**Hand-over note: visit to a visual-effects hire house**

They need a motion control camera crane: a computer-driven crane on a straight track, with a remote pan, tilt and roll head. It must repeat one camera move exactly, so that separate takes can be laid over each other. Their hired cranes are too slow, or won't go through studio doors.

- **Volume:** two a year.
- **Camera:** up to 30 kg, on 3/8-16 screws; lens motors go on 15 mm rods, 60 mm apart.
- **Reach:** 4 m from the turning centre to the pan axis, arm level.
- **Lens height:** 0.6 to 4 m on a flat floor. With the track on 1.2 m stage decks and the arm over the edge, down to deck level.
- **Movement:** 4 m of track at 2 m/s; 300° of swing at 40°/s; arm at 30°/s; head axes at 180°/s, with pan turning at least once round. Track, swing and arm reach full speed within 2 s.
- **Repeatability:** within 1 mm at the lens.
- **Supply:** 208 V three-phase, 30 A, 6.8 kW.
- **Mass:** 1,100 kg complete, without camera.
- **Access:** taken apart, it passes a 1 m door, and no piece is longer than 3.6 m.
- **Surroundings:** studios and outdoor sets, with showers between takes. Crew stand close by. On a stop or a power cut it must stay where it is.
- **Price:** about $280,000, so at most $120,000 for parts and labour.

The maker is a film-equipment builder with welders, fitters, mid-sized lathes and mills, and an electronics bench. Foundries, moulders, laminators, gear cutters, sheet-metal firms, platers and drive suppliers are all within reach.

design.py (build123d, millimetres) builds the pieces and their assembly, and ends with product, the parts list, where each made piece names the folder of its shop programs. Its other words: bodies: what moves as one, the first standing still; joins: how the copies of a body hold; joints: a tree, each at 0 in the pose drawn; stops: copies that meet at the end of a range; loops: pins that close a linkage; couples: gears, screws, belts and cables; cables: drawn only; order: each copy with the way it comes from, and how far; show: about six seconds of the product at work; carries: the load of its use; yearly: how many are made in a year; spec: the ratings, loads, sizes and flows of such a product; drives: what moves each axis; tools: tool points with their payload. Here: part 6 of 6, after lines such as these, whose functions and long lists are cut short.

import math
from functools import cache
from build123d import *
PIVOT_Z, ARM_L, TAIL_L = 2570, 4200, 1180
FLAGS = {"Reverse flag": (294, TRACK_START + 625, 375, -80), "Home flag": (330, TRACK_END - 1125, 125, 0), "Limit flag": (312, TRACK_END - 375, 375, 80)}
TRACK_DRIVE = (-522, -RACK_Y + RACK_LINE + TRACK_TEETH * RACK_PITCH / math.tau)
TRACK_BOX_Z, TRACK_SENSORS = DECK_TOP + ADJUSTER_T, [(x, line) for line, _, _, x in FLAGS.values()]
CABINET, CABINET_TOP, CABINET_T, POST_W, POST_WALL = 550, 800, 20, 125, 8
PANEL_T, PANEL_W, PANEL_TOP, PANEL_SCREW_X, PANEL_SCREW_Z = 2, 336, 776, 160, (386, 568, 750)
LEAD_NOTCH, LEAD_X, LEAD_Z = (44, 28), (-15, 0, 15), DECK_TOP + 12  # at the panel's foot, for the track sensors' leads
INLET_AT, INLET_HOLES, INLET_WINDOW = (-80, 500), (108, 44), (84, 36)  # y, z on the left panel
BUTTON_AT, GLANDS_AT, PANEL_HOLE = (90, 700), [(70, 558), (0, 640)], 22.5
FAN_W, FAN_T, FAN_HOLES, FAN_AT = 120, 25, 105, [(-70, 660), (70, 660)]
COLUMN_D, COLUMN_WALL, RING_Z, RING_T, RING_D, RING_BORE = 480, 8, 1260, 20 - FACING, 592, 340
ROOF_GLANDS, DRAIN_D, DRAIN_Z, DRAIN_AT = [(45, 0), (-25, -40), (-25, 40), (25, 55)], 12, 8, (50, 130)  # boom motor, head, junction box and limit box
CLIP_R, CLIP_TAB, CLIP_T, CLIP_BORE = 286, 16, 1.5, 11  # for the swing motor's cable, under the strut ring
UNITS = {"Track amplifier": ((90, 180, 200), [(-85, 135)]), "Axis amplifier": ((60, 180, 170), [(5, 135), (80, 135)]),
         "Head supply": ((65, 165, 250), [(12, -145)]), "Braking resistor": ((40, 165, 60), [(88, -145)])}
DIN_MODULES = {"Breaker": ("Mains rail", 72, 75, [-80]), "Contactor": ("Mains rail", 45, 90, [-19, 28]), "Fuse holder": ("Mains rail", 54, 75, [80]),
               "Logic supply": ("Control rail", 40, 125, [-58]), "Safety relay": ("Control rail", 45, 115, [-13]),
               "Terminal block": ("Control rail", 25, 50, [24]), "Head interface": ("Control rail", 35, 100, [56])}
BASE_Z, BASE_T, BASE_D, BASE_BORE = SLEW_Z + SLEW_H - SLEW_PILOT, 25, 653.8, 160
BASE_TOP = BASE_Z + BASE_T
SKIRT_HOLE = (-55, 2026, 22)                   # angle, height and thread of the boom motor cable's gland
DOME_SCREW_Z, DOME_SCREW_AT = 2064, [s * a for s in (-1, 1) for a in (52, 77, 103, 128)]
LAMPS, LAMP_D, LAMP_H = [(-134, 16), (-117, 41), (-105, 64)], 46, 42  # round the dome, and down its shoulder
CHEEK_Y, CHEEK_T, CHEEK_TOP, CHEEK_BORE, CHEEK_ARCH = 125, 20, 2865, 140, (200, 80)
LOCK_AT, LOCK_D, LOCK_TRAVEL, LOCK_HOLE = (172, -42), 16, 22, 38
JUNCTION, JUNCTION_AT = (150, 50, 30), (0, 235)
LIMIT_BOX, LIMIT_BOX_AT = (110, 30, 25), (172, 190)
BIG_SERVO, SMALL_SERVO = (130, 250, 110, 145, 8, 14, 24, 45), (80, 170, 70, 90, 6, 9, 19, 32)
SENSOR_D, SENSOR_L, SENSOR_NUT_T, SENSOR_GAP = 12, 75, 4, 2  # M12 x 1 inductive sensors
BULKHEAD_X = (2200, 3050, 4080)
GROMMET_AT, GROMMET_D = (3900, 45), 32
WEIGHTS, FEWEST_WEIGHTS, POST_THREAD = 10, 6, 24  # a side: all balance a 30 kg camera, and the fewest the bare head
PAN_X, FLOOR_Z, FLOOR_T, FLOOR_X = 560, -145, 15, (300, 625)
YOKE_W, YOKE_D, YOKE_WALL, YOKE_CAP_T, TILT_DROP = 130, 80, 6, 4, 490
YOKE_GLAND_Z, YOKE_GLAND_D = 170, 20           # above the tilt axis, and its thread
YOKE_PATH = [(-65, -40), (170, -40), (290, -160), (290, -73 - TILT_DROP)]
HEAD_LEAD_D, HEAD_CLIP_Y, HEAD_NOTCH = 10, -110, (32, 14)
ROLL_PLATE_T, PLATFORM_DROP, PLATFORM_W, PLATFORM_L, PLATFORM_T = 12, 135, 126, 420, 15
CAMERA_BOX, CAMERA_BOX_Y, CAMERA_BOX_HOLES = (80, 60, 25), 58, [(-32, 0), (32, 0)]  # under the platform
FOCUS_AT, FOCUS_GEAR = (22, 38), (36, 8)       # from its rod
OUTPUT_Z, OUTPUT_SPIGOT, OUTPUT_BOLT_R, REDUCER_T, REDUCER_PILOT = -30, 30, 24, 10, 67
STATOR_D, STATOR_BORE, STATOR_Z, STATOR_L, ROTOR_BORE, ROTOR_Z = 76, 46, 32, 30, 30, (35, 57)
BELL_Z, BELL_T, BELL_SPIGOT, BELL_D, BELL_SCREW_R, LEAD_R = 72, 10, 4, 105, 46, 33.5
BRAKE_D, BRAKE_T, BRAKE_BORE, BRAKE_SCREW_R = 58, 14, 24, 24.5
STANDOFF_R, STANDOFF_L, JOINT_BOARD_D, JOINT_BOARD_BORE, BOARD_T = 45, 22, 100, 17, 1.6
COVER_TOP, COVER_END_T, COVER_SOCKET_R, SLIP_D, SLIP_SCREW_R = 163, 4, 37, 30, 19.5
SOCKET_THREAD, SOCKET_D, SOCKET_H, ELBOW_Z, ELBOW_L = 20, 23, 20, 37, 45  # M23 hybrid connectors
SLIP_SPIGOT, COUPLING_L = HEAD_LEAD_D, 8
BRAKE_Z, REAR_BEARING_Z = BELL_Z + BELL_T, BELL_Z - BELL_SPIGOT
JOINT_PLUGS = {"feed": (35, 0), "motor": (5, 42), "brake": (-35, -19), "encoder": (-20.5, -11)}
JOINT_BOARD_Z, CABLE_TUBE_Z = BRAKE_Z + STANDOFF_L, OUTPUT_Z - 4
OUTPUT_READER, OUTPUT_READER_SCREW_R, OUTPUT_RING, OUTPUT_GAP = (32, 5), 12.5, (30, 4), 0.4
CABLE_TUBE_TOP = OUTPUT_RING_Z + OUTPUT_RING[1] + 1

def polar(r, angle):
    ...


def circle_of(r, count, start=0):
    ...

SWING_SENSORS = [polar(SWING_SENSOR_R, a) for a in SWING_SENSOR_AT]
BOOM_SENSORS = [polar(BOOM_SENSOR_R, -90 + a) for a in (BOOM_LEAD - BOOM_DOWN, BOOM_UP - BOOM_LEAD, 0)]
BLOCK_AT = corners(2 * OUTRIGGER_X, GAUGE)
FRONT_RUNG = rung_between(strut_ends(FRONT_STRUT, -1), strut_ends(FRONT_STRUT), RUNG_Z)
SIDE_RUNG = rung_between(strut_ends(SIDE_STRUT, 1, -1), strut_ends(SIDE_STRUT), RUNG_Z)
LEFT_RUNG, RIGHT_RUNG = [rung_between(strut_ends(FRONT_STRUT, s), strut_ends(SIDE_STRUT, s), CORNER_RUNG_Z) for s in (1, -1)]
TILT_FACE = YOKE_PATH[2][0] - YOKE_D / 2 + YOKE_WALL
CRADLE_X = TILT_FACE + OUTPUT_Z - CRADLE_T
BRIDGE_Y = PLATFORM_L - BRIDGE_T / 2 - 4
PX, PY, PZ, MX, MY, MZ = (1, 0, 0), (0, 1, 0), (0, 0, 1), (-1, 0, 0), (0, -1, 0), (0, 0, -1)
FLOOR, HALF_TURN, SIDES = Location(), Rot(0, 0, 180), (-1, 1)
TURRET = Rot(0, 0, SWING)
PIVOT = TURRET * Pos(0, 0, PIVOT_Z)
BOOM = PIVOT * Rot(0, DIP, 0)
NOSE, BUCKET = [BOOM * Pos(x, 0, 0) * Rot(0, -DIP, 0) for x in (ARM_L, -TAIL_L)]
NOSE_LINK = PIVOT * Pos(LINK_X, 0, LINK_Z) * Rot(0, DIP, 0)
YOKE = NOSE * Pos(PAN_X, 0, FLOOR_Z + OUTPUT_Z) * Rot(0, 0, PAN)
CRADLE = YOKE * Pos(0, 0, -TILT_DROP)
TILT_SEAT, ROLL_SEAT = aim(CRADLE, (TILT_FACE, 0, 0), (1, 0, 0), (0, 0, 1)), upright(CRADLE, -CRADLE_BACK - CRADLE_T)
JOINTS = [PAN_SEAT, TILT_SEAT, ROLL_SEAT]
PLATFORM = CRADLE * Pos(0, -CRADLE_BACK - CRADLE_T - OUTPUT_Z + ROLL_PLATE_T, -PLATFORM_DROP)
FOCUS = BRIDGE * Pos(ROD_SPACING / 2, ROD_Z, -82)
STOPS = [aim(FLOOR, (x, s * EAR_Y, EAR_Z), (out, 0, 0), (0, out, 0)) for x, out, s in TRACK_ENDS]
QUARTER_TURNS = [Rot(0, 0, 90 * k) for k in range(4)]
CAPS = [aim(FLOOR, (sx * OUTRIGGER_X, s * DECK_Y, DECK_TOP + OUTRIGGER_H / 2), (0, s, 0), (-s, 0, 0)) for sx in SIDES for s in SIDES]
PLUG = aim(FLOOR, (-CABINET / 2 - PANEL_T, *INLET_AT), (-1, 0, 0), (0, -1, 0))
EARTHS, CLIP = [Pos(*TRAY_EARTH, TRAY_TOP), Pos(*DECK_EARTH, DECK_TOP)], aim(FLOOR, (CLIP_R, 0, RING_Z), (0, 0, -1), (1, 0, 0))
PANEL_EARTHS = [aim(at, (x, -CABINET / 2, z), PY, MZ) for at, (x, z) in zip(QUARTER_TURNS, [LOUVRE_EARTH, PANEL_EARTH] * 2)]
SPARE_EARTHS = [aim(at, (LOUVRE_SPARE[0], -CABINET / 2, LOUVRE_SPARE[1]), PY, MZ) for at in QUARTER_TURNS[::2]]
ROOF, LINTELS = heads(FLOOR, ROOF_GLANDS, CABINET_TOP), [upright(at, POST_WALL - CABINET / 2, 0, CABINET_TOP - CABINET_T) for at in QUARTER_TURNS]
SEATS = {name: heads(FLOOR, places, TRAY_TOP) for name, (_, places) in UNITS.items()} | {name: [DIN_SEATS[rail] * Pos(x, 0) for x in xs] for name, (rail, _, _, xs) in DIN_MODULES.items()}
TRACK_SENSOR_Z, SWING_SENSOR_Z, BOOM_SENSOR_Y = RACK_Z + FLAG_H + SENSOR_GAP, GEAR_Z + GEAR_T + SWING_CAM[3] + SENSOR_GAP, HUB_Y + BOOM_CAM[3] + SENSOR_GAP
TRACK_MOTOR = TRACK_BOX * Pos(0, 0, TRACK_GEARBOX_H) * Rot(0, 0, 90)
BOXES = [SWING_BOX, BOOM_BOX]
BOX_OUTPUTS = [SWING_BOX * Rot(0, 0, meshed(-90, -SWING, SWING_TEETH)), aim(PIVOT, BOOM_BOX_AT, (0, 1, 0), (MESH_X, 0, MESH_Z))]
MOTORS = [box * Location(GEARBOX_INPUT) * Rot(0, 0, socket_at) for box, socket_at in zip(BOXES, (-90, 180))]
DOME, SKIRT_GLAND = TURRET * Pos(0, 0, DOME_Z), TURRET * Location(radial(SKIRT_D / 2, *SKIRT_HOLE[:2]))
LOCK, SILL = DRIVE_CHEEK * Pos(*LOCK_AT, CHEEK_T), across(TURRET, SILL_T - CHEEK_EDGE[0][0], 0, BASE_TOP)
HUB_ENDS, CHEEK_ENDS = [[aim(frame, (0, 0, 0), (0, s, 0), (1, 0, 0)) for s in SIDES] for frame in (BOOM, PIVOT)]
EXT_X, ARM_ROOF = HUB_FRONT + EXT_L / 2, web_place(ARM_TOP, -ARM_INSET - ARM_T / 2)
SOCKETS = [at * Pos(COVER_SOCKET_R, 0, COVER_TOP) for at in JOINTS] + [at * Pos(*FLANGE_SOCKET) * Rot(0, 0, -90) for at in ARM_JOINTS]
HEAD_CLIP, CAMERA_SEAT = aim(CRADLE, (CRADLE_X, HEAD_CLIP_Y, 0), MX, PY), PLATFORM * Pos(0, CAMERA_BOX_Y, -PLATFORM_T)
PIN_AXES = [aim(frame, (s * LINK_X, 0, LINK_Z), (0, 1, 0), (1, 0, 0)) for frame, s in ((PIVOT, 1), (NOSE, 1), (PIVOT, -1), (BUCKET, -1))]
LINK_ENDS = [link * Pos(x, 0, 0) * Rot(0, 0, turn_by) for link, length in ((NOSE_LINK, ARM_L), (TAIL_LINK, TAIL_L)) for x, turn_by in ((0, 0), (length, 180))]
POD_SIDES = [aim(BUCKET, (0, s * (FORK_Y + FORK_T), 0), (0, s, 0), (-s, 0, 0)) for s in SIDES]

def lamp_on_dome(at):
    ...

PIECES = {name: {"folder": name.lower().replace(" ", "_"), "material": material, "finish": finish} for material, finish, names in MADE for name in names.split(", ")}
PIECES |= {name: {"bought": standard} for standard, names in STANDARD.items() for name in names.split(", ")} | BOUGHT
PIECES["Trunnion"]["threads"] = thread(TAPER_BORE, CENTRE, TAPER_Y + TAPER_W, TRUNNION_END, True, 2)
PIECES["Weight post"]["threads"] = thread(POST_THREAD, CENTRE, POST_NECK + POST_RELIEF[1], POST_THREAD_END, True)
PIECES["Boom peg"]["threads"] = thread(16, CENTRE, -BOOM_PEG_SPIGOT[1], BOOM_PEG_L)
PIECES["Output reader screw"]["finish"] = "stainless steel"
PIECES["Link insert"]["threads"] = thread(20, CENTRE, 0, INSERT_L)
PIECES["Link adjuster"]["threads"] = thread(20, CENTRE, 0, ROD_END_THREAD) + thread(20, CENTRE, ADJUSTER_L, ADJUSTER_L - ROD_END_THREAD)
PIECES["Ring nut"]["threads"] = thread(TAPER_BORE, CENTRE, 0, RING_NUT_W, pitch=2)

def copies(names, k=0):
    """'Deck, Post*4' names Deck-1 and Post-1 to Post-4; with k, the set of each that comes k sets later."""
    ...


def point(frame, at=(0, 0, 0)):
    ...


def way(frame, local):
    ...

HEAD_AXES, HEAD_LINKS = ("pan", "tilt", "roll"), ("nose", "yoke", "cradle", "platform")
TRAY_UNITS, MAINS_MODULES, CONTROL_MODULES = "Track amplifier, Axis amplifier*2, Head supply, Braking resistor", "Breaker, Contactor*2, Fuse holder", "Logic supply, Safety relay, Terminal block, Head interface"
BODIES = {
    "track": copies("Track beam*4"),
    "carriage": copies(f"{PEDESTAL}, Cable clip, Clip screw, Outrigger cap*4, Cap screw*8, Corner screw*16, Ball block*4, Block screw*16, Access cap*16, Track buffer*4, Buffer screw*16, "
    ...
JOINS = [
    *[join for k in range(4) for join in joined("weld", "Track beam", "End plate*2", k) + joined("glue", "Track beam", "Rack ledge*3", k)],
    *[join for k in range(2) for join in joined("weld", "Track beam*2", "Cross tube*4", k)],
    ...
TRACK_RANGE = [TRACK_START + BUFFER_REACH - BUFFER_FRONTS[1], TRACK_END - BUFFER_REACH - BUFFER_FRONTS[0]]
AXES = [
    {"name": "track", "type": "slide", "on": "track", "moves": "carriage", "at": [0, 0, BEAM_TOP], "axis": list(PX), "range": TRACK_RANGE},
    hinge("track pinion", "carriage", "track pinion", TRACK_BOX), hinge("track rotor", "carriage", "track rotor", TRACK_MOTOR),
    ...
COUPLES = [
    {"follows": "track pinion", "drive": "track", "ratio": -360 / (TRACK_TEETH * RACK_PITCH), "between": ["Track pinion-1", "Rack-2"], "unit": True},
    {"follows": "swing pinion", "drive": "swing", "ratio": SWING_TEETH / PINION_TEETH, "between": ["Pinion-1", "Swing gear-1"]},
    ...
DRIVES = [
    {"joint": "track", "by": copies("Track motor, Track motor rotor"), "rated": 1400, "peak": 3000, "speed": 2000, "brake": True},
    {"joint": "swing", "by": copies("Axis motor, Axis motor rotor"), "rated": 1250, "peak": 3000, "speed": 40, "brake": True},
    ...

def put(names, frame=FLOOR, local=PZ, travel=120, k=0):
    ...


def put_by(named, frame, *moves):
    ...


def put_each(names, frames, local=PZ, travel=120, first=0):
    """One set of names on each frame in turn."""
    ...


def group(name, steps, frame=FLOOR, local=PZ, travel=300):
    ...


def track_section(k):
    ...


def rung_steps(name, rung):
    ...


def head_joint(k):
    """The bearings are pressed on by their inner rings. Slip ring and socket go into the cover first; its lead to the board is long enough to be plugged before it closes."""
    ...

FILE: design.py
def axis_drive(axis, k):
    box, motor = BOXES[k], MOTORS[k]
    gearbox = [put(f"{axis} gearbox, {axis} gearbox output, {axis} gearbox input"), put("Pinion", box, k=k), put("Pinion screw", BOX_OUTPUTS[k], PX, 30, k),
               put("Axis motor, Axis motor rotor", motor, k=k), put("Axis motor screw*4", motor, PZ, 200, k)]
    return [put("Rocker pin", box, MZ, 60, k), put("Thrust washer*3", box, MZ, 60, 2 * k), put(f"{axis} rocker", box, MZ, 60), put("Thrust washer*3", box, MZ, 60, 2 * k + 1),
            put("Rocker sleeve*3", box, MZ, 60, k), put("Rocker screw*3", box, MZ, 60, k), put("Spring anchor", box, MZ, 60, k), put("Anchor screw*2", box, MZ, 60, k),
            *group(f"{axis.lower()} drive", gearbox, box, MZ, 200), put("Gearbox washer*4", box, MZ, 40, k), put("Gearbox screw*4", box, MZ, 160, k),
            put(f"{axis} spring", box, MX, 80), put("Spring screw", box, MX, 120, k)]


def pivot_bearings(k):
    near, far = [copies("Pivot outer ring, Pivot inner ring", 2 * k + n) for n in range(2)]
    return [put(near, TURRET, MY, 40), put("Axle spacer", TURRET, PY, 180, k), put(far, TURRET, PY, 40)]


def axle(k):
    return [put("Axle washer*2", travel=300, k=k), put("Axle", TURRET, MY, 260, k), put("Large washer", TURRET, PY, 60, k), put("Large nut", TURRET, PY, 60, k)]


def link_pin(k, *spacers_way):
    return [put_by(copies("Link spacer*2", k), TURRET, *spacers_way), put("Link pin", TURRET, MY, 300, k), put("Pin washer", TURRET, PY, 100, k), put("Pin nut", TURRET, PY, 100, k)]


def link_steps(k, name, middle=()):
    ends = LINK_ENDS[2 * k:2 * k + 2]
    rod_ends = [step for n, end in enumerate(ends, 2 * k) for step in group(
        f"rod end {n + 1}", [put("Rod end, Rod end ball", k=n), put("Link nut", end, PX, 60, n)], end, MX, 80)]
    return [put(name), *put_each("Link insert", ends, MX, 60, 2 * k), *middle, *rod_ends]


def earth_steps(k):
    return [put(name, travel=250, k=k) for name in ("Earth lock washer", "Earth lug", "Earth screw")]


def panel_earth(k):
    at = PANEL_EARTHS[k]
    return [put("Earth stud", at, MZ, 30, k), put("Earth lock washer", at, PZ, 30, k + 2), put("Earth lug", at, PZ, 30, k + 2), put("Earth nut", at, PZ, 30, k + 1)]


def spare_earth(k):
    return [put("Earth stud", SPARE_EARTHS[k], MZ, 30, k + 4), put("Earth nut", SPARE_EARTHS[k], PZ, 30, k + 5)]


PEDESTAL_STEPS = [put("Deck"), put("Outrigger*2"), put("Post*4"), put("Lintel*4"), put("Cabinet top"), put("Column"), put("Strut ring"),
                  *put_each("Front strut", [FLOOR, FLOOR, HALF_TURN, HALF_TURN], PY, 400), *put_each("Side strut", [FLOOR, HALF_TURN, HALF_TURN, FLOOR], PX, 400),
                  *rung_steps("Front rung", FRONT_RUNG), *rung_steps("Side rung", SIDE_RUNG), *rung_steps("Left corner rung", LEFT_RUNG), *rung_steps("Right corner rung", RIGHT_RUNG)]
TRAY_STEPS = [put("Tray"), put("Control rail"), put("Unit screw*2", k=6), *[put([module], travel=150) for module in copies(CONTROL_MODULES)], *earth_steps(0), put("Earth nut", FLOOR, MZ, 30),
              put("Mains rail"), put("Unit screw*2", k=5), *[put([module], travel=150) for module in copies(MAINS_MODULES)], put(TRAY_UNITS, travel=280), put("Unit screw*10", travel=280)]
CARRIAGE_STEPS = [
    *group("pedestal", PEDESTAL_STEPS), put("Track buffer*4", FLOOR, MZ), put("Buffer screw*16", FLOOR, MZ), put("Track drive dowel", travel=40), put("Cable clip", FLOOR, MZ, 40), put("Clip screw", FLOOR, MZ, 40),
    put(["Motor gland-4", "Motor gland-5", *copies("Roof gland*2")], travel=520), *put_each("Panel seal", LINTELS, PZ, 30),
]
CABINET_STEPS = [
    {"group": "tray", "steps": TRAY_STEPS}, put_by(["@tray"], FLOOR, (0, 0, 10), (0, -800, 0)), put("Tray screw*4", travel=200), *earth_steps(1),
    *group("inlet panel", [put("Inlet panel"), put("Bundle plug", PLUG), put("Plug screw*4", PLUG, MZ, 40), put("Stop button, Motor gland*2", PLUG), put("Panel nut*3", PLUG, MZ, 40), *panel_earth(3)], FLOOR, MX, 60),
    *group("fan panel", [put("Fan panel"), put("Fan*2", FLOOR, MX), put("Fan hood*2", FLOOR, PX), put("Fan screw*8", FLOOR, MX, 50), *panel_earth(1)], FLOOR, PX, 60),
    *group("front panel", [put("Louvre panel"), *panel_earth(0), *spare_earth(0)], FLOOR, MY),
    *group("back panel", [put("Louvre panel", k=1), put("Lead grommet", FLOOR, MZ, 30), *panel_earth(2), *spare_earth(1)], FLOOR, PY),
    *put_each("Panel screw*6", QUARTER_TURNS, MY, 20),
    *put_each("Outrigger cap", CAPS), *put_each("Cap screw*2, Corner screw*4", CAPS), put("Track sensor*3"), put("Track sensor nut*3", travel=60),
]
TURRET_STEPS = [
    *group("turret frame", [put("Turret base"), put("Kerb"), put("Drive cheek, Sensor cheek"), put("Sill"), put("Cheek tie"), put("Link lug*2", TURRET, PX, 320), put("Skirt", FLOOR, MZ, 200)]),
    *group("drive arm", [put("Drive arm"), put("Drive arm dowel*2")], FLOOR, MZ), put("Drive arm washer*4"), put("Drive arm bolt*4"),
    put("Swing reader", FLOOR, MZ), put("Swing reader screw*2"), put("Turret sensor*3"), put("Turret sensor nut*3"),
    put("Boom reader", TURRET, MY, 60), put("Boom reader screw*2", TURRET, PY), put("Motor gland", SKIRT_GLAND, k=2), put("Sill screw*3", TURRET, MX, 30),
]
HUB_STEPS = [
    *group("hub frame", [put("Hub side"), put("Hub top, Hub bottom", BOOM, PY), put("Far hub side", BOOM, PY), put("Hub back", BOOM, MX), put("Tapped flange", BOOM, PX)]),
    put("Arm dowel*2", BOOM, PX), put("Tail dowel*2", BOOM, MX), put("Head socket", BOOM, PX, k=3), put("Sector dowel*2", BOOM, MY),
    put("Sector", BOOM, MY), put("Sector bolt*6", BOOM, MY), put("Boom scale", BOOM, PY), put("Boom scale screw*3", BOOM, PY), put("Boom target", BOOM, PY), put("Boom target screw*2", BOOM, PY),
]
TAIL_STEPS = [
    put("Tail root"), put("Inner top chord*2, Inner low chord*2, Tail diagonal*2", BOOM, MX), put("Tail frame", BOOM, MX), put("Outer top chord*2, Outer low chord*2", BOOM, MX),
    put("Tail end", BOOM, MX), put("Tail fork*2", BOOM, MX), put("Tail tube", BOOM, MY, 200),
]
EXTENSION_STEPS = [
    put("Extension side"), put("Extension web*2", BOOM, PY), put("Extension side", BOOM, PY, k=1), put("Extension frame", BOOM, MY), put("Extension frame", BOOM, PY, k=1),
    put("Plain flange", BOOM, MX), put("Tapped flange", BOOM, PX, k=1),
]
ARM_STEPS = [
    put("Arm side"), put("Root bulkhead, Tip bulkhead", BOOM, PY, 200), put("Arm top, Arm bottom", BOOM, PY, 200), put("Arm chin", BOOM, PY, 200), put("Nose bulkhead", BOOM, PY, 200),
    put("Arm side", BOOM, PY, k=1), put("Plain flange", BOOM, MX, k=1), put("Nose tube", BOOM, MY, 200), *put_each("Root strap, Top strap, Nose doubler", HUB_ENDS),
]
BUCKET_STEPS = [put("Bucket plate"), put("Bucket back, Tower back", TURRET, PY, 200), put("Bucket plate", TURRET, PY, k=1), *put_each("Weight post*2", POD_SIDES)]
NOSE_STEPS = [put("Nose floor"), *put_each("Floor dowel*2", CHEEK_ENDS), *put_each("Nose plate", CHEEK_ENDS), *put_each("Floor screw*4", CHEEK_ENDS), *group("pan joint", head_joint(0)), put("Long mount screw*6", FLOOR, MZ)]
YOKE_STEPS = [
    *group("yoke frame", [put("Yoke top"), put("Yoke shoulder", YOKE, PX), put("Yoke leg", FLOOR, MZ), put("Yoke cap", YOKE, MX), put("Yoke cap", FLOOR, MZ, k=1)]),
    *group("tilt joint", head_joint(1), TILT_SEAT), put("Short mount screw*6", TILT_SEAT, MZ), put("Yoke gland", TILT_SEAT),
]
CRADLE_STEPS = [put("Cradle back"), put("Cradle dowel*2", CRADLE, PX), put("Cradle side", CRADLE, PX), put("Cradle screw*4", CRADLE, PX), put("Head clip", HEAD_CLIP, PZ, 40), put("Clip screw", HEAD_CLIP, PZ, 40, 1),
                *group("roll joint", head_joint(2), ROLL_SEAT), put("Long mount screw*6", ROLL_SEAT, MZ, k=1)]
PLATFORM_STEPS = [put("Platform"), put("Platform dowel*2", CRADLE, MY), put("Roll plate", CRADLE, MY), put("Platform screw*4", CRADLE, MY), put("Rod bridge"), put("Bridge screw*2", FLOOR, MZ), put("Lens rod*2", CRADLE, PY, 140),
                  put("Rod screw*2"), put("Camera box", FLOOR, MZ), put("Camera box screw*2", FLOOR, MZ), put("Focus motor, Focus gear", CRADLE, PY)]
ORDER = [
    *group("first section", [*track_section(0), put("Track dowel*2", FLOOR, MX, 40)]), *group("second section", track_section(1), FLOOR, MX),
    put("Track bolt*6", FLOOR, PX, 60), put("Track nut*6", FLOOR, MX, 60), put(", ".join(FLAGS)), put("Flag screw*6"),
    # The blocks go on the rails first, and the pedestal is lowered on to them. Those on the rack's side are pushed against their shoulder and tightened, then the others as they have run in
    put("Ball block*4", FLOOR, PX, 1400), *group("carriage", CARRIAGE_STEPS),
    *[put_by(copies(name, k), FLOOR, (0, 0, lift), (0, BLOCK_AT[k][1] / 2, 0)) for name, lift in (("Block screw*4", 170), ("Access cap*4", 30)) for k in (0, 2, 1, 3)], *CABINET_STEPS,
    *[step for k, stop in enumerate(STOPS) for step in (put("Rail stop", stop, PZ, 60, k), put("Stop plate", stop, k=k), put("Track bolt*3", stop, k=k + 2), put("Track nut*3", stop, MZ, 60, k + 2))],
    put("Track drive plate", travel=40), *group("track drive", [put("Track gearbox, Track gearbox output, Track gearbox input"), put("Track pinion", FLOOR, MZ, 60)], travel=150),
    put("Track gearbox screw*4"), put("Track drive washer*3", travel=60), put("Track drive screw*3", travel=60),
    put("Track motor, Track motor rotor"), put("Track motor screw*4", travel=280),
    put("Column dowel*2"), *group("riser", [put("Riser foot"), put("Foot band"), put("Riser shell"), put("Head band"), put("Riser head")]),
    *[put_by(copies("Riser bolt*16")[k::4], at, (0, 0, -45), (400, 400, 0)) for k, at in enumerate(QUARTER_TURNS)], put("Column dowel*2", k=1), put("Swing gear"),
    put("Slewing outer ring, Slewing inner ring"), put("Slewing bolt*24"), put("Swing scale, Swing peg"), put("Swing scale screw*3"), put("Swing buffer"),
    put("Swing target"), put("Swing target screw*2"),
    *group("turret", TURRET_STEPS), put("Turret bolt*20"), put("Junction box, Limit box"), put("Junction screw*2, Limit box screw*2"),
    put("Boom peg*2", TURRET, PY, 40), put("Boom buffer*2", TURRET, PY, 40), put("Peg washer*2", TURRET, MY, 60), put("Peg screw*2", TURRET, MY, 60),
    *group("drive block", [put("Drive block"), put("Drive dowel*2"), put("Drive dowel*2", FLOOR, MZ, k=1)], FLOOR, MZ), put("Drive plate", FLOOR, MZ), put("Drive washer*4"), put("Drive bolt*4"),
    *axis_drive("Swing", 0),
    *group("hub", HUB_STEPS, TURRET, PX, 700), *put_each("Trunnion", HUB_ENDS), *put_each("Trunnion bolt*6", HUB_ENDS),
    *[step for k, end in enumerate(CHEEK_ENDS) for step in (
        *group(f"housing {k + 1}", [put("Bearing housing", k=k), put("Lip seal", end, MZ, 30, k)], end), put("Housing bolt*6", end, k=k), put("Taper cup, Taper cone", end, k=k),
        put("Outer seal", end, k=k), put("Ring nut", end, k=k), put("Ring nut screw", BOOM, PX, 40, k))],
    put("Turret sensor*3", TURRET, PY, k=1), put("Turret sensor nut*3", TURRET, PY, k=1), *group("tail", [*group("tail frame", TAIL_STEPS), *pivot_bearings(1)], BOOM, MX, 400),
    *[put_by(copies("Tail bolt*2", k), BOOM, (-140, 0, 0), (0, 0, 300 * (-1) ** k)) for k in range(4)], put("Head plug", BOOM, PX, k=3),
    *group("extension", [*group("extension frame", EXTENSION_STEPS), put("Arm dowel*2", BOOM, PX, k=1), put("Head socket", BOOM, PX, k=4)], BOOM, PX),
    put("Arm bolt*8", BOOM, PX, 400), put("Head plug", BOOM, PX, k=4),
    *group("arm", [*group("arm frame", ARM_STEPS), *pivot_bearings(0), put("Grommet", ARM_ROOF, PZ, 20)], BOOM, PX), put("Arm bolt*8", BOOM, PX, 400, 1),
    *group("bucket", BUCKET_STEPS, TURRET, MX, 600), *axle(1), *group("nose", NOSE_STEPS, TURRET, PX, 400), *axle(0),
    {"group": "nose link", "steps": link_steps(0, "Nose link", [put("Link stud", NOSE_LINK, PX), put("Link adjuster", NOSE_LINK, PX)])},
    put_by(["@nose link"], NOSE_LINK, (250, 0, 0), (0, 0, 600)), *link_pin(0, (-130, 0, 0), (-300, 0, 130)), *link_pin(1, (0, 0, 100)),
    {"group": "tail link", "steps": link_steps(1, "Tail link")},
    put_by(["@tail link"], TURRET, (0, 0, 30), (-200, 0, 60), (0, 0, 400)), *link_pin(2, (0, 0, -22), (-75, 0, 0), (-300, 0, 110)), *link_pin(3, (0, 0, 100)),
    *axis_drive("Boom", 1),
    *group("dome", [put("Dome"), *[step for name, at, k, n in zip(("Run lamp-1", "Warning lamp-1", "Run lamp-2"), LAMPS, range(3), (0, 2, 1)) for step in (
        put([name], lamp_on_dome(at)), put("Lamp nut", lamp_on_dome(at), MZ, 40, k), put("Lamp bezel", lamp_on_dome(at), PZ, 60, n))]], travel=900),
    *put_each("Dome screw", [TURRET * Rot(0, 0, a) for a in DOME_SCREW_AT], PX, 30), put("Lock body, Lock pin", LOCK),
    *group("yoke", YOKE_STEPS, FLOOR, MZ, 100), put("Short output screw*6", FLOOR, MZ), *group("cradle", CRADLE_STEPS, CRADLE, MX, 100), put("Long output screw*6", CRADLE, MX),
    *group("platform", PLATFORM_STEPS, CRADLE, PY, 100), put("Long output screw*6", CRADLE, PY, k=1), *put_each("Head plug", JOINTS, PZ, 60),
    *[step for k, side in enumerate(POD_SIDES) for step in (
        *put_each("Weight", [side] * WEIGHTS, PZ, 260, WEIGHTS * k), put("Weight washer*2", side, PZ, 160, k), put("Weight nut*2", side, PZ, 160, k),
        put("Pod cover", side, PZ, 260, k), put("Pod washer*2", side, k=k), put("Pod screw*2", side, k=k))],
]


def cable(d, *legs, finish="black rubber"):
    """Each leg is a body, a frame and corner points in it; the corners are rounded to 3.5 diameters."""
    spots = [(body, Vector(point(frame, at))) for body, frame, *places in legs for at in places]
    ways = [(b - a).normalized() for (_, a), (_, b) in zip(spots, spots[1:])]
    through = [(*spots[0], ways[0])]
    for (body, corner), before, after in zip(spots[1:], ways, ways[1:]):
        reach = 3.5 * d * math.tan(math.radians(before.get_angle(after)) / 2)
        through += [(body, corner - before * reach, before), (body, corner + after * reach, after)] if reach > 1 else [(body, corner, after)]
    return {"d": d, "finish": finish, "through": [[body, [round(v, 2) for v in at], [round(v, 4) for v in heading]] for body, at, heading in [*through, (*spots[-1], ways[-1])]]}


def terminal(name, dy=0, k=0, dx=0):
    return tuple(point(SEATS[name][k], (dx, dy, UNITS[name][0][2] if name in UNITS else DIN_MODULES[name][2])))


def rise(at, z):
    return [at, (at[0], at[1], z)]


def jumper(d, a, b, z, *via):
    return cable(d, ("carriage", FLOOR, *rise(a, z), *[(x, y, z) for x, y in via], *rise(b, z)[::-1]))


def from_inlet(d, dy, dz, to):
    y, z = INLET_AT[0] + dy, INLET_AT[1] + dz
    return cable(d, ("carriage", FLOOR, (-CABINET / 2 - PANEL_T + 20, y, z), (-190, y, z), *rise(to, z)[::-1]))


def up_the_column(start, z, n):
    """From the tray through the roof's nth gland to the turret, with a twist loop inside the riser."""
    x, y = ROOF_GLANDS[n]
    return [("carriage", FLOOR, *rise(start, z), (x, y, z + 110), (x, y, 1000)), ("turret", FLOOR, (3 * x, 3 * y, 1450), (x / 3, y / 3, BASE_Z - 80), (x / 3, y / 3, BASE_TOP + 50))]


def socket(servo, out=0):
    return (servo[0] / 2 + 22 + out, 0, servo[1] - 48)


def to_junction(n, z=45):
    """Ends in the junction box's nth socket."""
    x, y = JUNCTION_AT[0] + 20 * (n // 2) - 50, JUNCTION_AT[1] + 24 * (n % 2) - 12
    return ("turret", TURRET, *rise((x, y, BASE_TOP + JUNCTION[2] + 10), BASE_TOP + JUNCTION[2] + z)[::-1])


def to_limit_box(n, z):
    """Ends in the limit box's nth socket."""
    return ("turret", TURRET, *rise((LIMIT_BOX_AT[0] + 20 * n - 30, LIMIT_BOX_AT[1], BASE_TOP + LIMIT_BOX[2] + 10), BASE_TOP + z)[::-1])


def at_plug(body, k, straight=40):
    """Ends in the kth head plug."""
    return (body, SOCKETS[k], (ELBOW_L + straight, 0, ELBOW_Z), (ELBOW_L, 0, ELBOW_Z))


def from_plug(k):
    body, frame, *places = at_plug("boom", k, 50)
    return (body, frame, *places[::-1])


def behind_socket(k):
    return ("boom", SOCKETS[k], (0, 0, -140), (0, 0, -8))


def out_of_joint(k, depth):
    return (HEAD_LINKS[k + 1], JOINTS[k], (0, 0, CABLE_TUBE_TOP - COUPLING_L), (0, 0, OUTPUT_Z - depth))


def joint_leads(k):
    """Stator, brake and output encoder to the board; the socket straight to the slip ring, by the two 48 V cores, the 24 V and signal cores and the coax, and with a spare turn to the board."""
    top, pins_z, turn_z = JOINT_BOARD_Z + BOARD_T, COVER_TOP - 8, COVER_TOP - 23
    lead = lambda d, *places: cable(d, (HEAD_LINKS[k], JOINTS[k], *places))
    return [lead(4, *rise((-LEAD_R, 0, STATOR_Z + STATOR_L), top + 24), *rise((*JOINT_PLUGS["motor"], top), top + 24)[::-1]),
            lead(2, *rise((-27, 0, BRAKE_Z + BRAKE_T), top + 20), *rise((*JOINT_PLUGS["brake"], top), top + 20)[::-1]),
            lead(2, (-OUTPUT_READER[0] / 2, 0, top + 3), *rise((-23, 0, top + 3), top + 18), *rise((*JOINT_PLUGS["encoder"], top), top + 18)[::-1]),
            *[lead(d, *rise((COVER_SOCKET_R - 3, y, pins_z), turn_z), (math.sqrt((SLIP_D / 2) ** 2 - y ** 2), y, turn_z)) for d, y in ((3.5, -6), (3.5, -2), (4, 2), (3, 6))],
            lead(4, *rise((COVER_SOCKET_R + 3, 0, pins_z), turn_z - 6), *[(x, y, turn_z - 6) for x, y in circle_of(COVER_SOCKET_R, 8)[1:]], *rise((*JOINT_PLUGS["feed"], top), turn_z - 10)[::-1])]


def earth_wire(start_dy, lug):
    """From the plug's earth pin to a lug."""
    x, y, z = lug.position
    start = INLET_AT[1] + start_dy
    return cable(5, ("carriage", FLOOR, (20 - PANEL_X, INLET_AT[0] + start_dy, start), (-215, INLET_AT[0] + start_dy, start), *rise((-152, y, z + 3.6), start)[::-1], (x - 19, y, z + 3.6)),
                 finish="#8fb52a plastic")


def earth_strap(k):
    """From a panel's lug to the terminal block, with slack to lay the panel down."""
    end, z = terminal("Terminal block", 30 - 20 * k, dx=8), 520 + 8 * k
    lug = point(PANEL_EARTHS[k], (-19, 0, 3.6))
    return cable(4, ("carriage", PANEL_EARTHS[k], (-19, 0, 3.6), (-40, 0, 3.6), (lug[2] - z - 19, 0, 30)), ("carriage", FLOOR, *rise(end, z)[::-1]), finish="#8fb52a plastic")


PANEL_X, ARCH_Z, SENSOR_END_Y = CABINET / 2 + PANEL_T, BASE_TOP + 50, BOOM_SENSOR_Y + SENSOR_L
CLIP_Z = RING_Z - CLIP_BORE / 2 - 2
# The spare turn of the swing motor's cable on the column: radius, angle and height
SPARE_TURN = [(254, -175, 880), (254, -150, 835), (254, -125, 812), (254, -100, 812), (254, -78, 850), (254, -74, 915), (254, -92, 960), (254, -115, 965), (260, -140, 940),
              (268, -150, 880), (270, -135, 825), (270, -110, 812), (268, -85, 830), (258, -60, 900), (256, -40, 980), (254, -20, 1070), (249, -2, 1160), (247, 0, CLIP_Z)]
HEAD_LEAD_X, CAMERA_LEAD_X = CRADLE_X - HEAD_LEAD_D / 2 - 2, PLATFORM_W / 2 + 22
# Rails and their loads:
#   208 V three-phase, 30 A, with earth: bundle, plug, 32 A breaker with 30 mA trip, two contactors in series, then the track amplifier (17 A, 45 A peak) and,
#     behind 20 A fuses, the swing and boom amplifiers (6 A, 18 A peak each) and the head supply. The logic supply is fed from the breaker, ahead of the contactors.
#     The three amplifiers share one DC link, so that all brake into the track amplifier's resistor.
#     The earth goes to a screw of its own on the tray and another on the deck, by a strap to each panel, and in each motor's cable to its case.
#   48 V, 31 A, from the head supply through the head interface, over 4 mm2 cores and 30 A connectors and slip rings, to the three joints and the lens actuator:
#     19.9 A with all at rated torque and speed, 28.4 A with one joint at its peak. In each joint the line runs from the socket straight to the slip ring;
#     the board takes only its own 6.5 A (15 A peak) from it, and feeds its stator over an 18 A plug.
#   24 V, 10 A, from the logic supply through the fused terminal block: safety relay and contactor coils, fans, the amplifiers' logic and brakes, junction box, head interface,
#     and 4 A for the camera, which stays on at a stop.
# Each servo has one hybrid cable to its amplifier for motor, brake and encoder. Each joint board drives its stator and brake, and reads two encoders: a chip under it
#   reads the rotor's magnet ring, and the inductive ring on top, fed with 3.3 V, reads the output, which tells the rotor's turn. So the head knows its place as soon as the power is on.
# The track's limit and home sensors go to its amplifier: a limit stops the carriage and bars that way only, so that it can back off.
# The four limit sensors of swing and boom are hard-wired through the limit box and a lead of its own to the safety relay, past the fieldbus and the controller.
#   While one is on, or its wire is broken, the relay demands the safely limited speed of that amplifier; above its falling ramp the torque is cut and the brake closes.
# The home sensors of swing and boom, both read heads and the lamps go to the junction box.
# The stop button and the console's stop loop are in series on the safety relay's two channels. Its instant contacts make the amplifiers and the head ramp down;
#   its delayed ones then open both contactors, and the brakes close. It stays off until both mirror contacts have closed and the reset button on the console is pressed.
# The console's fieldbus runs from the plug through the three amplifiers to the head interface and the junction box.
# The head cable starts at the head interface and carries 48 V, 24 V, CAN, sync and video, with a plug at each arm flange and each joint. It is 12 mm thick as far as the pan joint,
#   and 10 with thin-wall cores from there. It ends in the camera box, which feeds camera and lens actuator; the CAN line is terminated there and in the interface. A slip ring's lead gets its plug's shell once it is threaded through.
CABLES = [
    cable(55, ("carriage", PLUG, (82, 0, 46), (185, 0, 46)), ("carriage", FLOOR, (-445, -600, INLET_AT[1]), (-445, -660, 28), (350, -1350, 28), (100, -1900, 28), (-1500, -1750, 28))),
    from_inlet(14, 20, 0, terminal("Breaker", 28)), from_inlet(6, -25, 8, terminal("Safety relay", 28)), from_inlet(6, 30, -10, terminal("Track amplifier", -66, dx=-25)),
    from_inlet(6, -10, 10, terminal("Head interface", 28)), earth_wire(-4, EARTHS[0]), earth_wire(-12, EARTHS[1]), from_inlet(5, -32, -8, terminal("Terminal block", 30, dx=-6)),
    *[earth_strap(k) for k in range(4)],
    jumper(10, terminal("Breaker", -28), terminal("Contactor", 28), 370), jumper(10, terminal("Contactor", -28), terminal("Contactor", 28, 1), 380),
    jumper(10, terminal("Contactor", -28, 1), terminal("Track amplifier", -40), 480), jumper(10, terminal("Contactor", -16, 1), terminal("Fuse holder", 32), 370),
    jumper(8, terminal("Fuse holder", -14), terminal("Axis amplifier", -60), 440), jumper(8, terminal("Axis amplifier", -40), terminal("Axis amplifier", -60, 1), 445),
    jumper(8, terminal("Fuse holder", -28), terminal("Head supply", 55), 515), jumper(8, terminal("Head supply", -20), terminal("Head interface", 10), 515),
    jumper(6, terminal("Breaker", -14), terminal("Logic supply", 28), 390), jumper(8, terminal("Track amplifier", 0, dx=25), terminal("Braking resistor", 55), 530),
    jumper(8, terminal("Track amplifier", 35, dx=25), terminal("Axis amplifier", 35), 465), jumper(8, terminal("Axis amplifier", 20), terminal("Axis amplifier", 45, 1), 435),
    jumper(5, terminal("Logic supply", -28), terminal("Terminal block", -28, dx=-6), 385), jumper(4, terminal("Terminal block", -14, dx=-6), terminal("Safety relay", -28, dx=-12), 365),
    jumper(5, terminal("Terminal block", 14, dx=-6), terminal("Head interface", -10, dx=8), 355),
    *[jumper(4, terminal("Safety relay", -14 * k, dx=10), terminal("Contactor", 5, k), 365, (-44 + 10 * k, -56)) for k in range(2)],
    jumper(6, terminal("Safety relay", 14), terminal("Track amplifier", -66), 460), jumper(6, terminal("Track amplifier", 20), terminal("Axis amplifier", -15), 460),
    jumper(6, terminal("Axis amplifier", 0), terminal("Axis amplifier", -15, 1), 430), jumper(6, terminal("Axis amplifier", 5, 1), terminal("Head interface", 0, dx=-8), 505),
    cable(5, ("carriage", FLOOR, *rise(terminal("Safety relay", 28, dx=-14), BUTTON_AT[1]), (-200, *BUTTON_AT), (24 - PANEL_X, *BUTTON_AT))),
    *[cable(3, ("carriage", FLOOR, *rise(terminal("Terminal block", -6 * k, dx=-6), 560), (CABINET / 2 - FAN_T / 2, y, 560), (CABINET / 2 - FAN_T / 2, y, z - FAN_W / 2))) for k, (y, z) in enumerate(FAN_AT)],
    *[cable(4, ("carriage", FLOOR, *rise((x, y, TRACK_SENSOR_Z + SENSOR_L), 290), (lead, 298, 290), (lead, 298, LEAD_Z), (lead, 256, LEAD_Z),
                (lead, 256, 460), *rise(terminal("Track amplifier", 68, dx=x / 4), 460)[::-1])) for (x, y), lead in zip(TRACK_SENSORS, LEAD_X)],
    cable(14, ("carriage", FLOOR, *rise(terminal("Track amplifier", 45), GLANDS_AT[0][1]), (-190, *GLANDS_AT[0]), (TRACK_DRIVE[0], *GLANDS_AT[0])), ("carriage", TRACK_MOTOR, socket(BIG_SERVO))),
    # The swing motor's cable runs outside: 1.2 m hang free beyond the clip, and wrap round the riser at either end of the swing
    cable(11, ("carriage", FLOOR, *rise(terminal("Axis amplifier", 60), GLANDS_AT[1][1]), (-190, *GLANDS_AT[1]), (-350, *GLANDS_AT[1]), (-335, -15, 880),
               *[(*polar(r, a), z) for r, a, z in SPARE_TURN], (330, 0, CLIP_Z), (335, -10, 1000), (340, 75, 1000), (315, 75, 1300), (300, 85, 1650)),
          ("turret", MOTORS[0], socket(SMALL_SERVO, 70), socket(SMALL_SERVO))),
    cable(11, *up_the_column(terminal("Axis amplifier", 60, 1), 560, 0),
          ("turret", TURRET, (40, -130, ARCH_Z), (*polar(230, SKIRT_HOLE[0]), SKIRT_HOLE[1]), (*polar(440, SKIRT_HOLE[0]), SKIRT_HOLE[1])),
          ("turret", MOTORS[1], socket(SMALL_SERVO, 60), socket(SMALL_SERVO))),
    cable(6, *up_the_column(terminal("Axis amplifier", 30, 1), 540, 2), ("turret", TURRET, (-40, CHEEK_Y + CHEEK_T, ARCH_Z + 12)), to_junction(0, 40)),
    cable(7, *up_the_column(terminal("Safety relay", 0, dx=-12), 550, 3),
          ("turret", TURRET, (20, 165, ARCH_Z), (85, LIMIT_BOX_AT[1], BASE_TOP + 16), (LIMIT_BOX_AT[0] - LIMIT_BOX[0] / 2, LIMIT_BOX_AT[1], BASE_TOP + 16))),
    cable(12, *up_the_column(terminal("Head interface", -26), 580, 1), ("turret", TURRET, (70, 150, ARCH_Z), (95, 275, ARCH_Z + 30)), ("turret", PIVOT, (0, 275, -120), (0, 275, 0)),
          ("boom", BOOM, (0, 0, 0)), behind_socket(3)),
    cable(12, from_plug(3), behind_socket(4)),
    cable(12, from_plug(4), ("boom", BOOM, (BULKHEAD_X[1], 0, -100), (GROMMET_AT[0] - 15, GROMMET_AT[1], -60), (GROMMET_AT[0] + 15, GROMMET_AT[1], 90)),
          ("nose", NOSE, (-130, 50, 260), (30, 50, 70), (190, 40, -70), (360, 0, FLOOR_Z + COVER_TOP + ELBOW_Z)), at_plug("nose", 0)),
    cable(HEAD_LEAD_D, out_of_joint(0, 40), ("yoke", YOKE, *[(x, 0, z) for x, z in YOKE_PATH[1:3]], (YOKE_PATH[2][0], 0, YOKE_GLAND_Z - TILT_DROP),
                                             (TILT_FACE + COVER_TOP + ELBOW_Z, 0, YOKE_GLAND_Z - TILT_DROP)), at_plug("yoke", 1)),
    cable(HEAD_LEAD_D, out_of_joint(1, 36), ("cradle", CRADLE, (CRADLE_X - 19, -48, 0), (HEAD_LEAD_X, -85, 0), (HEAD_LEAD_X, -220, 0), (COVER_SOCKET_R + ELBOW_L + 40, -300, 0)), at_plug("cradle", 2)),
    cable(HEAD_LEAD_D, out_of_joint(2, 36), ("platform", PLATFORM, (CAMERA_LEAD_X, 24, 60), (CAMERA_LEAD_X, 40, -PLATFORM_T - 12), (CAMERA_BOX[0] / 2, 40, -PLATFORM_T - 12))),
    cable(5, ("platform", PLATFORM, (CAMERA_BOX[0] / 2, 75, -PLATFORM_T - 12), (70, 75, -PLATFORM_T - 12), (70, 130, -8), (70, BRIDGE_Y - 60, -8)), ("platform", FOCUS, (*FOCUS_AT, 100), (*FOCUS_AT, 62))),
    *[lead for k in range(3) for lead in joint_leads(k)],
    *[cable(4, ("turret", TURRET, *rise((x, y, SWING_SENSOR_Z + SENSOR_L), BASE_TOP + 66)), end) for (x, y), end in zip(SWING_SENSORS, (to_limit_box(3, 66), to_limit_box(2, 66), to_junction(1, 36)))],
    *[cable(4, ("turret", PIVOT, (x, SENSOR_END_Y, z), (x, SENSOR_END_Y + 30, z)), end) for (x, z), end in zip(BOOM_SENSORS, (to_limit_box(0, 150), to_limit_box(1, 150), to_junction(6, 120)))],
    cable(4, ("turret", TURRET, (-113, 0, BASE_Z - 30), (-60, 0, BASE_Z - 30), (-60, 0, ARCH_Z), (-60, 160, ARCH_Z)), to_junction(11, 30)),

    cable(4, ("turret", PIVOT, (-122, 116, 0), (-190, 116, 0), (-190, 116, -250)), ("turret", TURRET, (-75, 112, ARCH_Z), (-70, 170, ARCH_Z)), to_junction(4, 30)),
    *[cable(3, ("turret", lamp_on_dome(lamp), (0, 0, -20), (0, 0, -33)), ("turret", TURRET, (-110, -165, CHEEK_TOP + 4 - 40 * k), (-185, -165, PIVOT_Z), (-60, -165, ARCH_Z - 20),
                                                                              (-20 + 20 * k, 165, ARCH_Z - 20)), to_junction(5 + 2 * k, 30)) for k, lamp in enumerate(LAMPS)],
]

product = {
    "name": "Motion control camera crane",
    "yearly": 2,
    "pieces": PIECES,
    "bodies": BODIES,
    "joins": JOINS,
    "joints": AXES,
    "stops": [{"joint": "track", "at": TRACK_RANGE[1], "between": ["Track buffer-1", "Stop plate-1"]}, {"joint": "track", "at": TRACK_RANGE[0], "between": ["Track buffer-3", "Stop plate-3"]},
              *[{"joint": "lock", "at": at, "between": copies("Lock pin, Lock body")} for at in (0, LOCK_TRAVEL)]],
    "loops": [{"between": [link, end], "at": point(pin), "axis": way(pin, PZ)} for link, end, pin in (("nose link", "nose", PIN_AXES[1]), ("tail link", "bucket", PIN_AXES[3]))],
    "couples": COUPLES,
    "drives": DRIVES,
    "tools": [{"on": "Platform-1", "at": point(CRADLE), "payload_kg": 30}],
    "cables": CABLES,
    "order": ORDER,
    "show": [{"move": {"boom": -40, "tilt": -20, "focus": 120}, "seconds": 1.5},
             {"move": {"track": -2500, "swing": -60, "pan": 75, "boom": -52, "tilt": -35}, "seconds": 2.5},
             {"move": {"roll": 180, "focus": -120}, "seconds": 1},
             {"move": {"track": 0, "swing": 0, "pan": 0, "boom": 0, "tilt": 0, "roll": 0, "focus": 0}, "seconds": 2.5}],
    "carries": [{"on": ["Platform-1"], "newtons": 300}],
    "spec": {"grams": 1100000, "volts": 208, "watts": 6800},
}
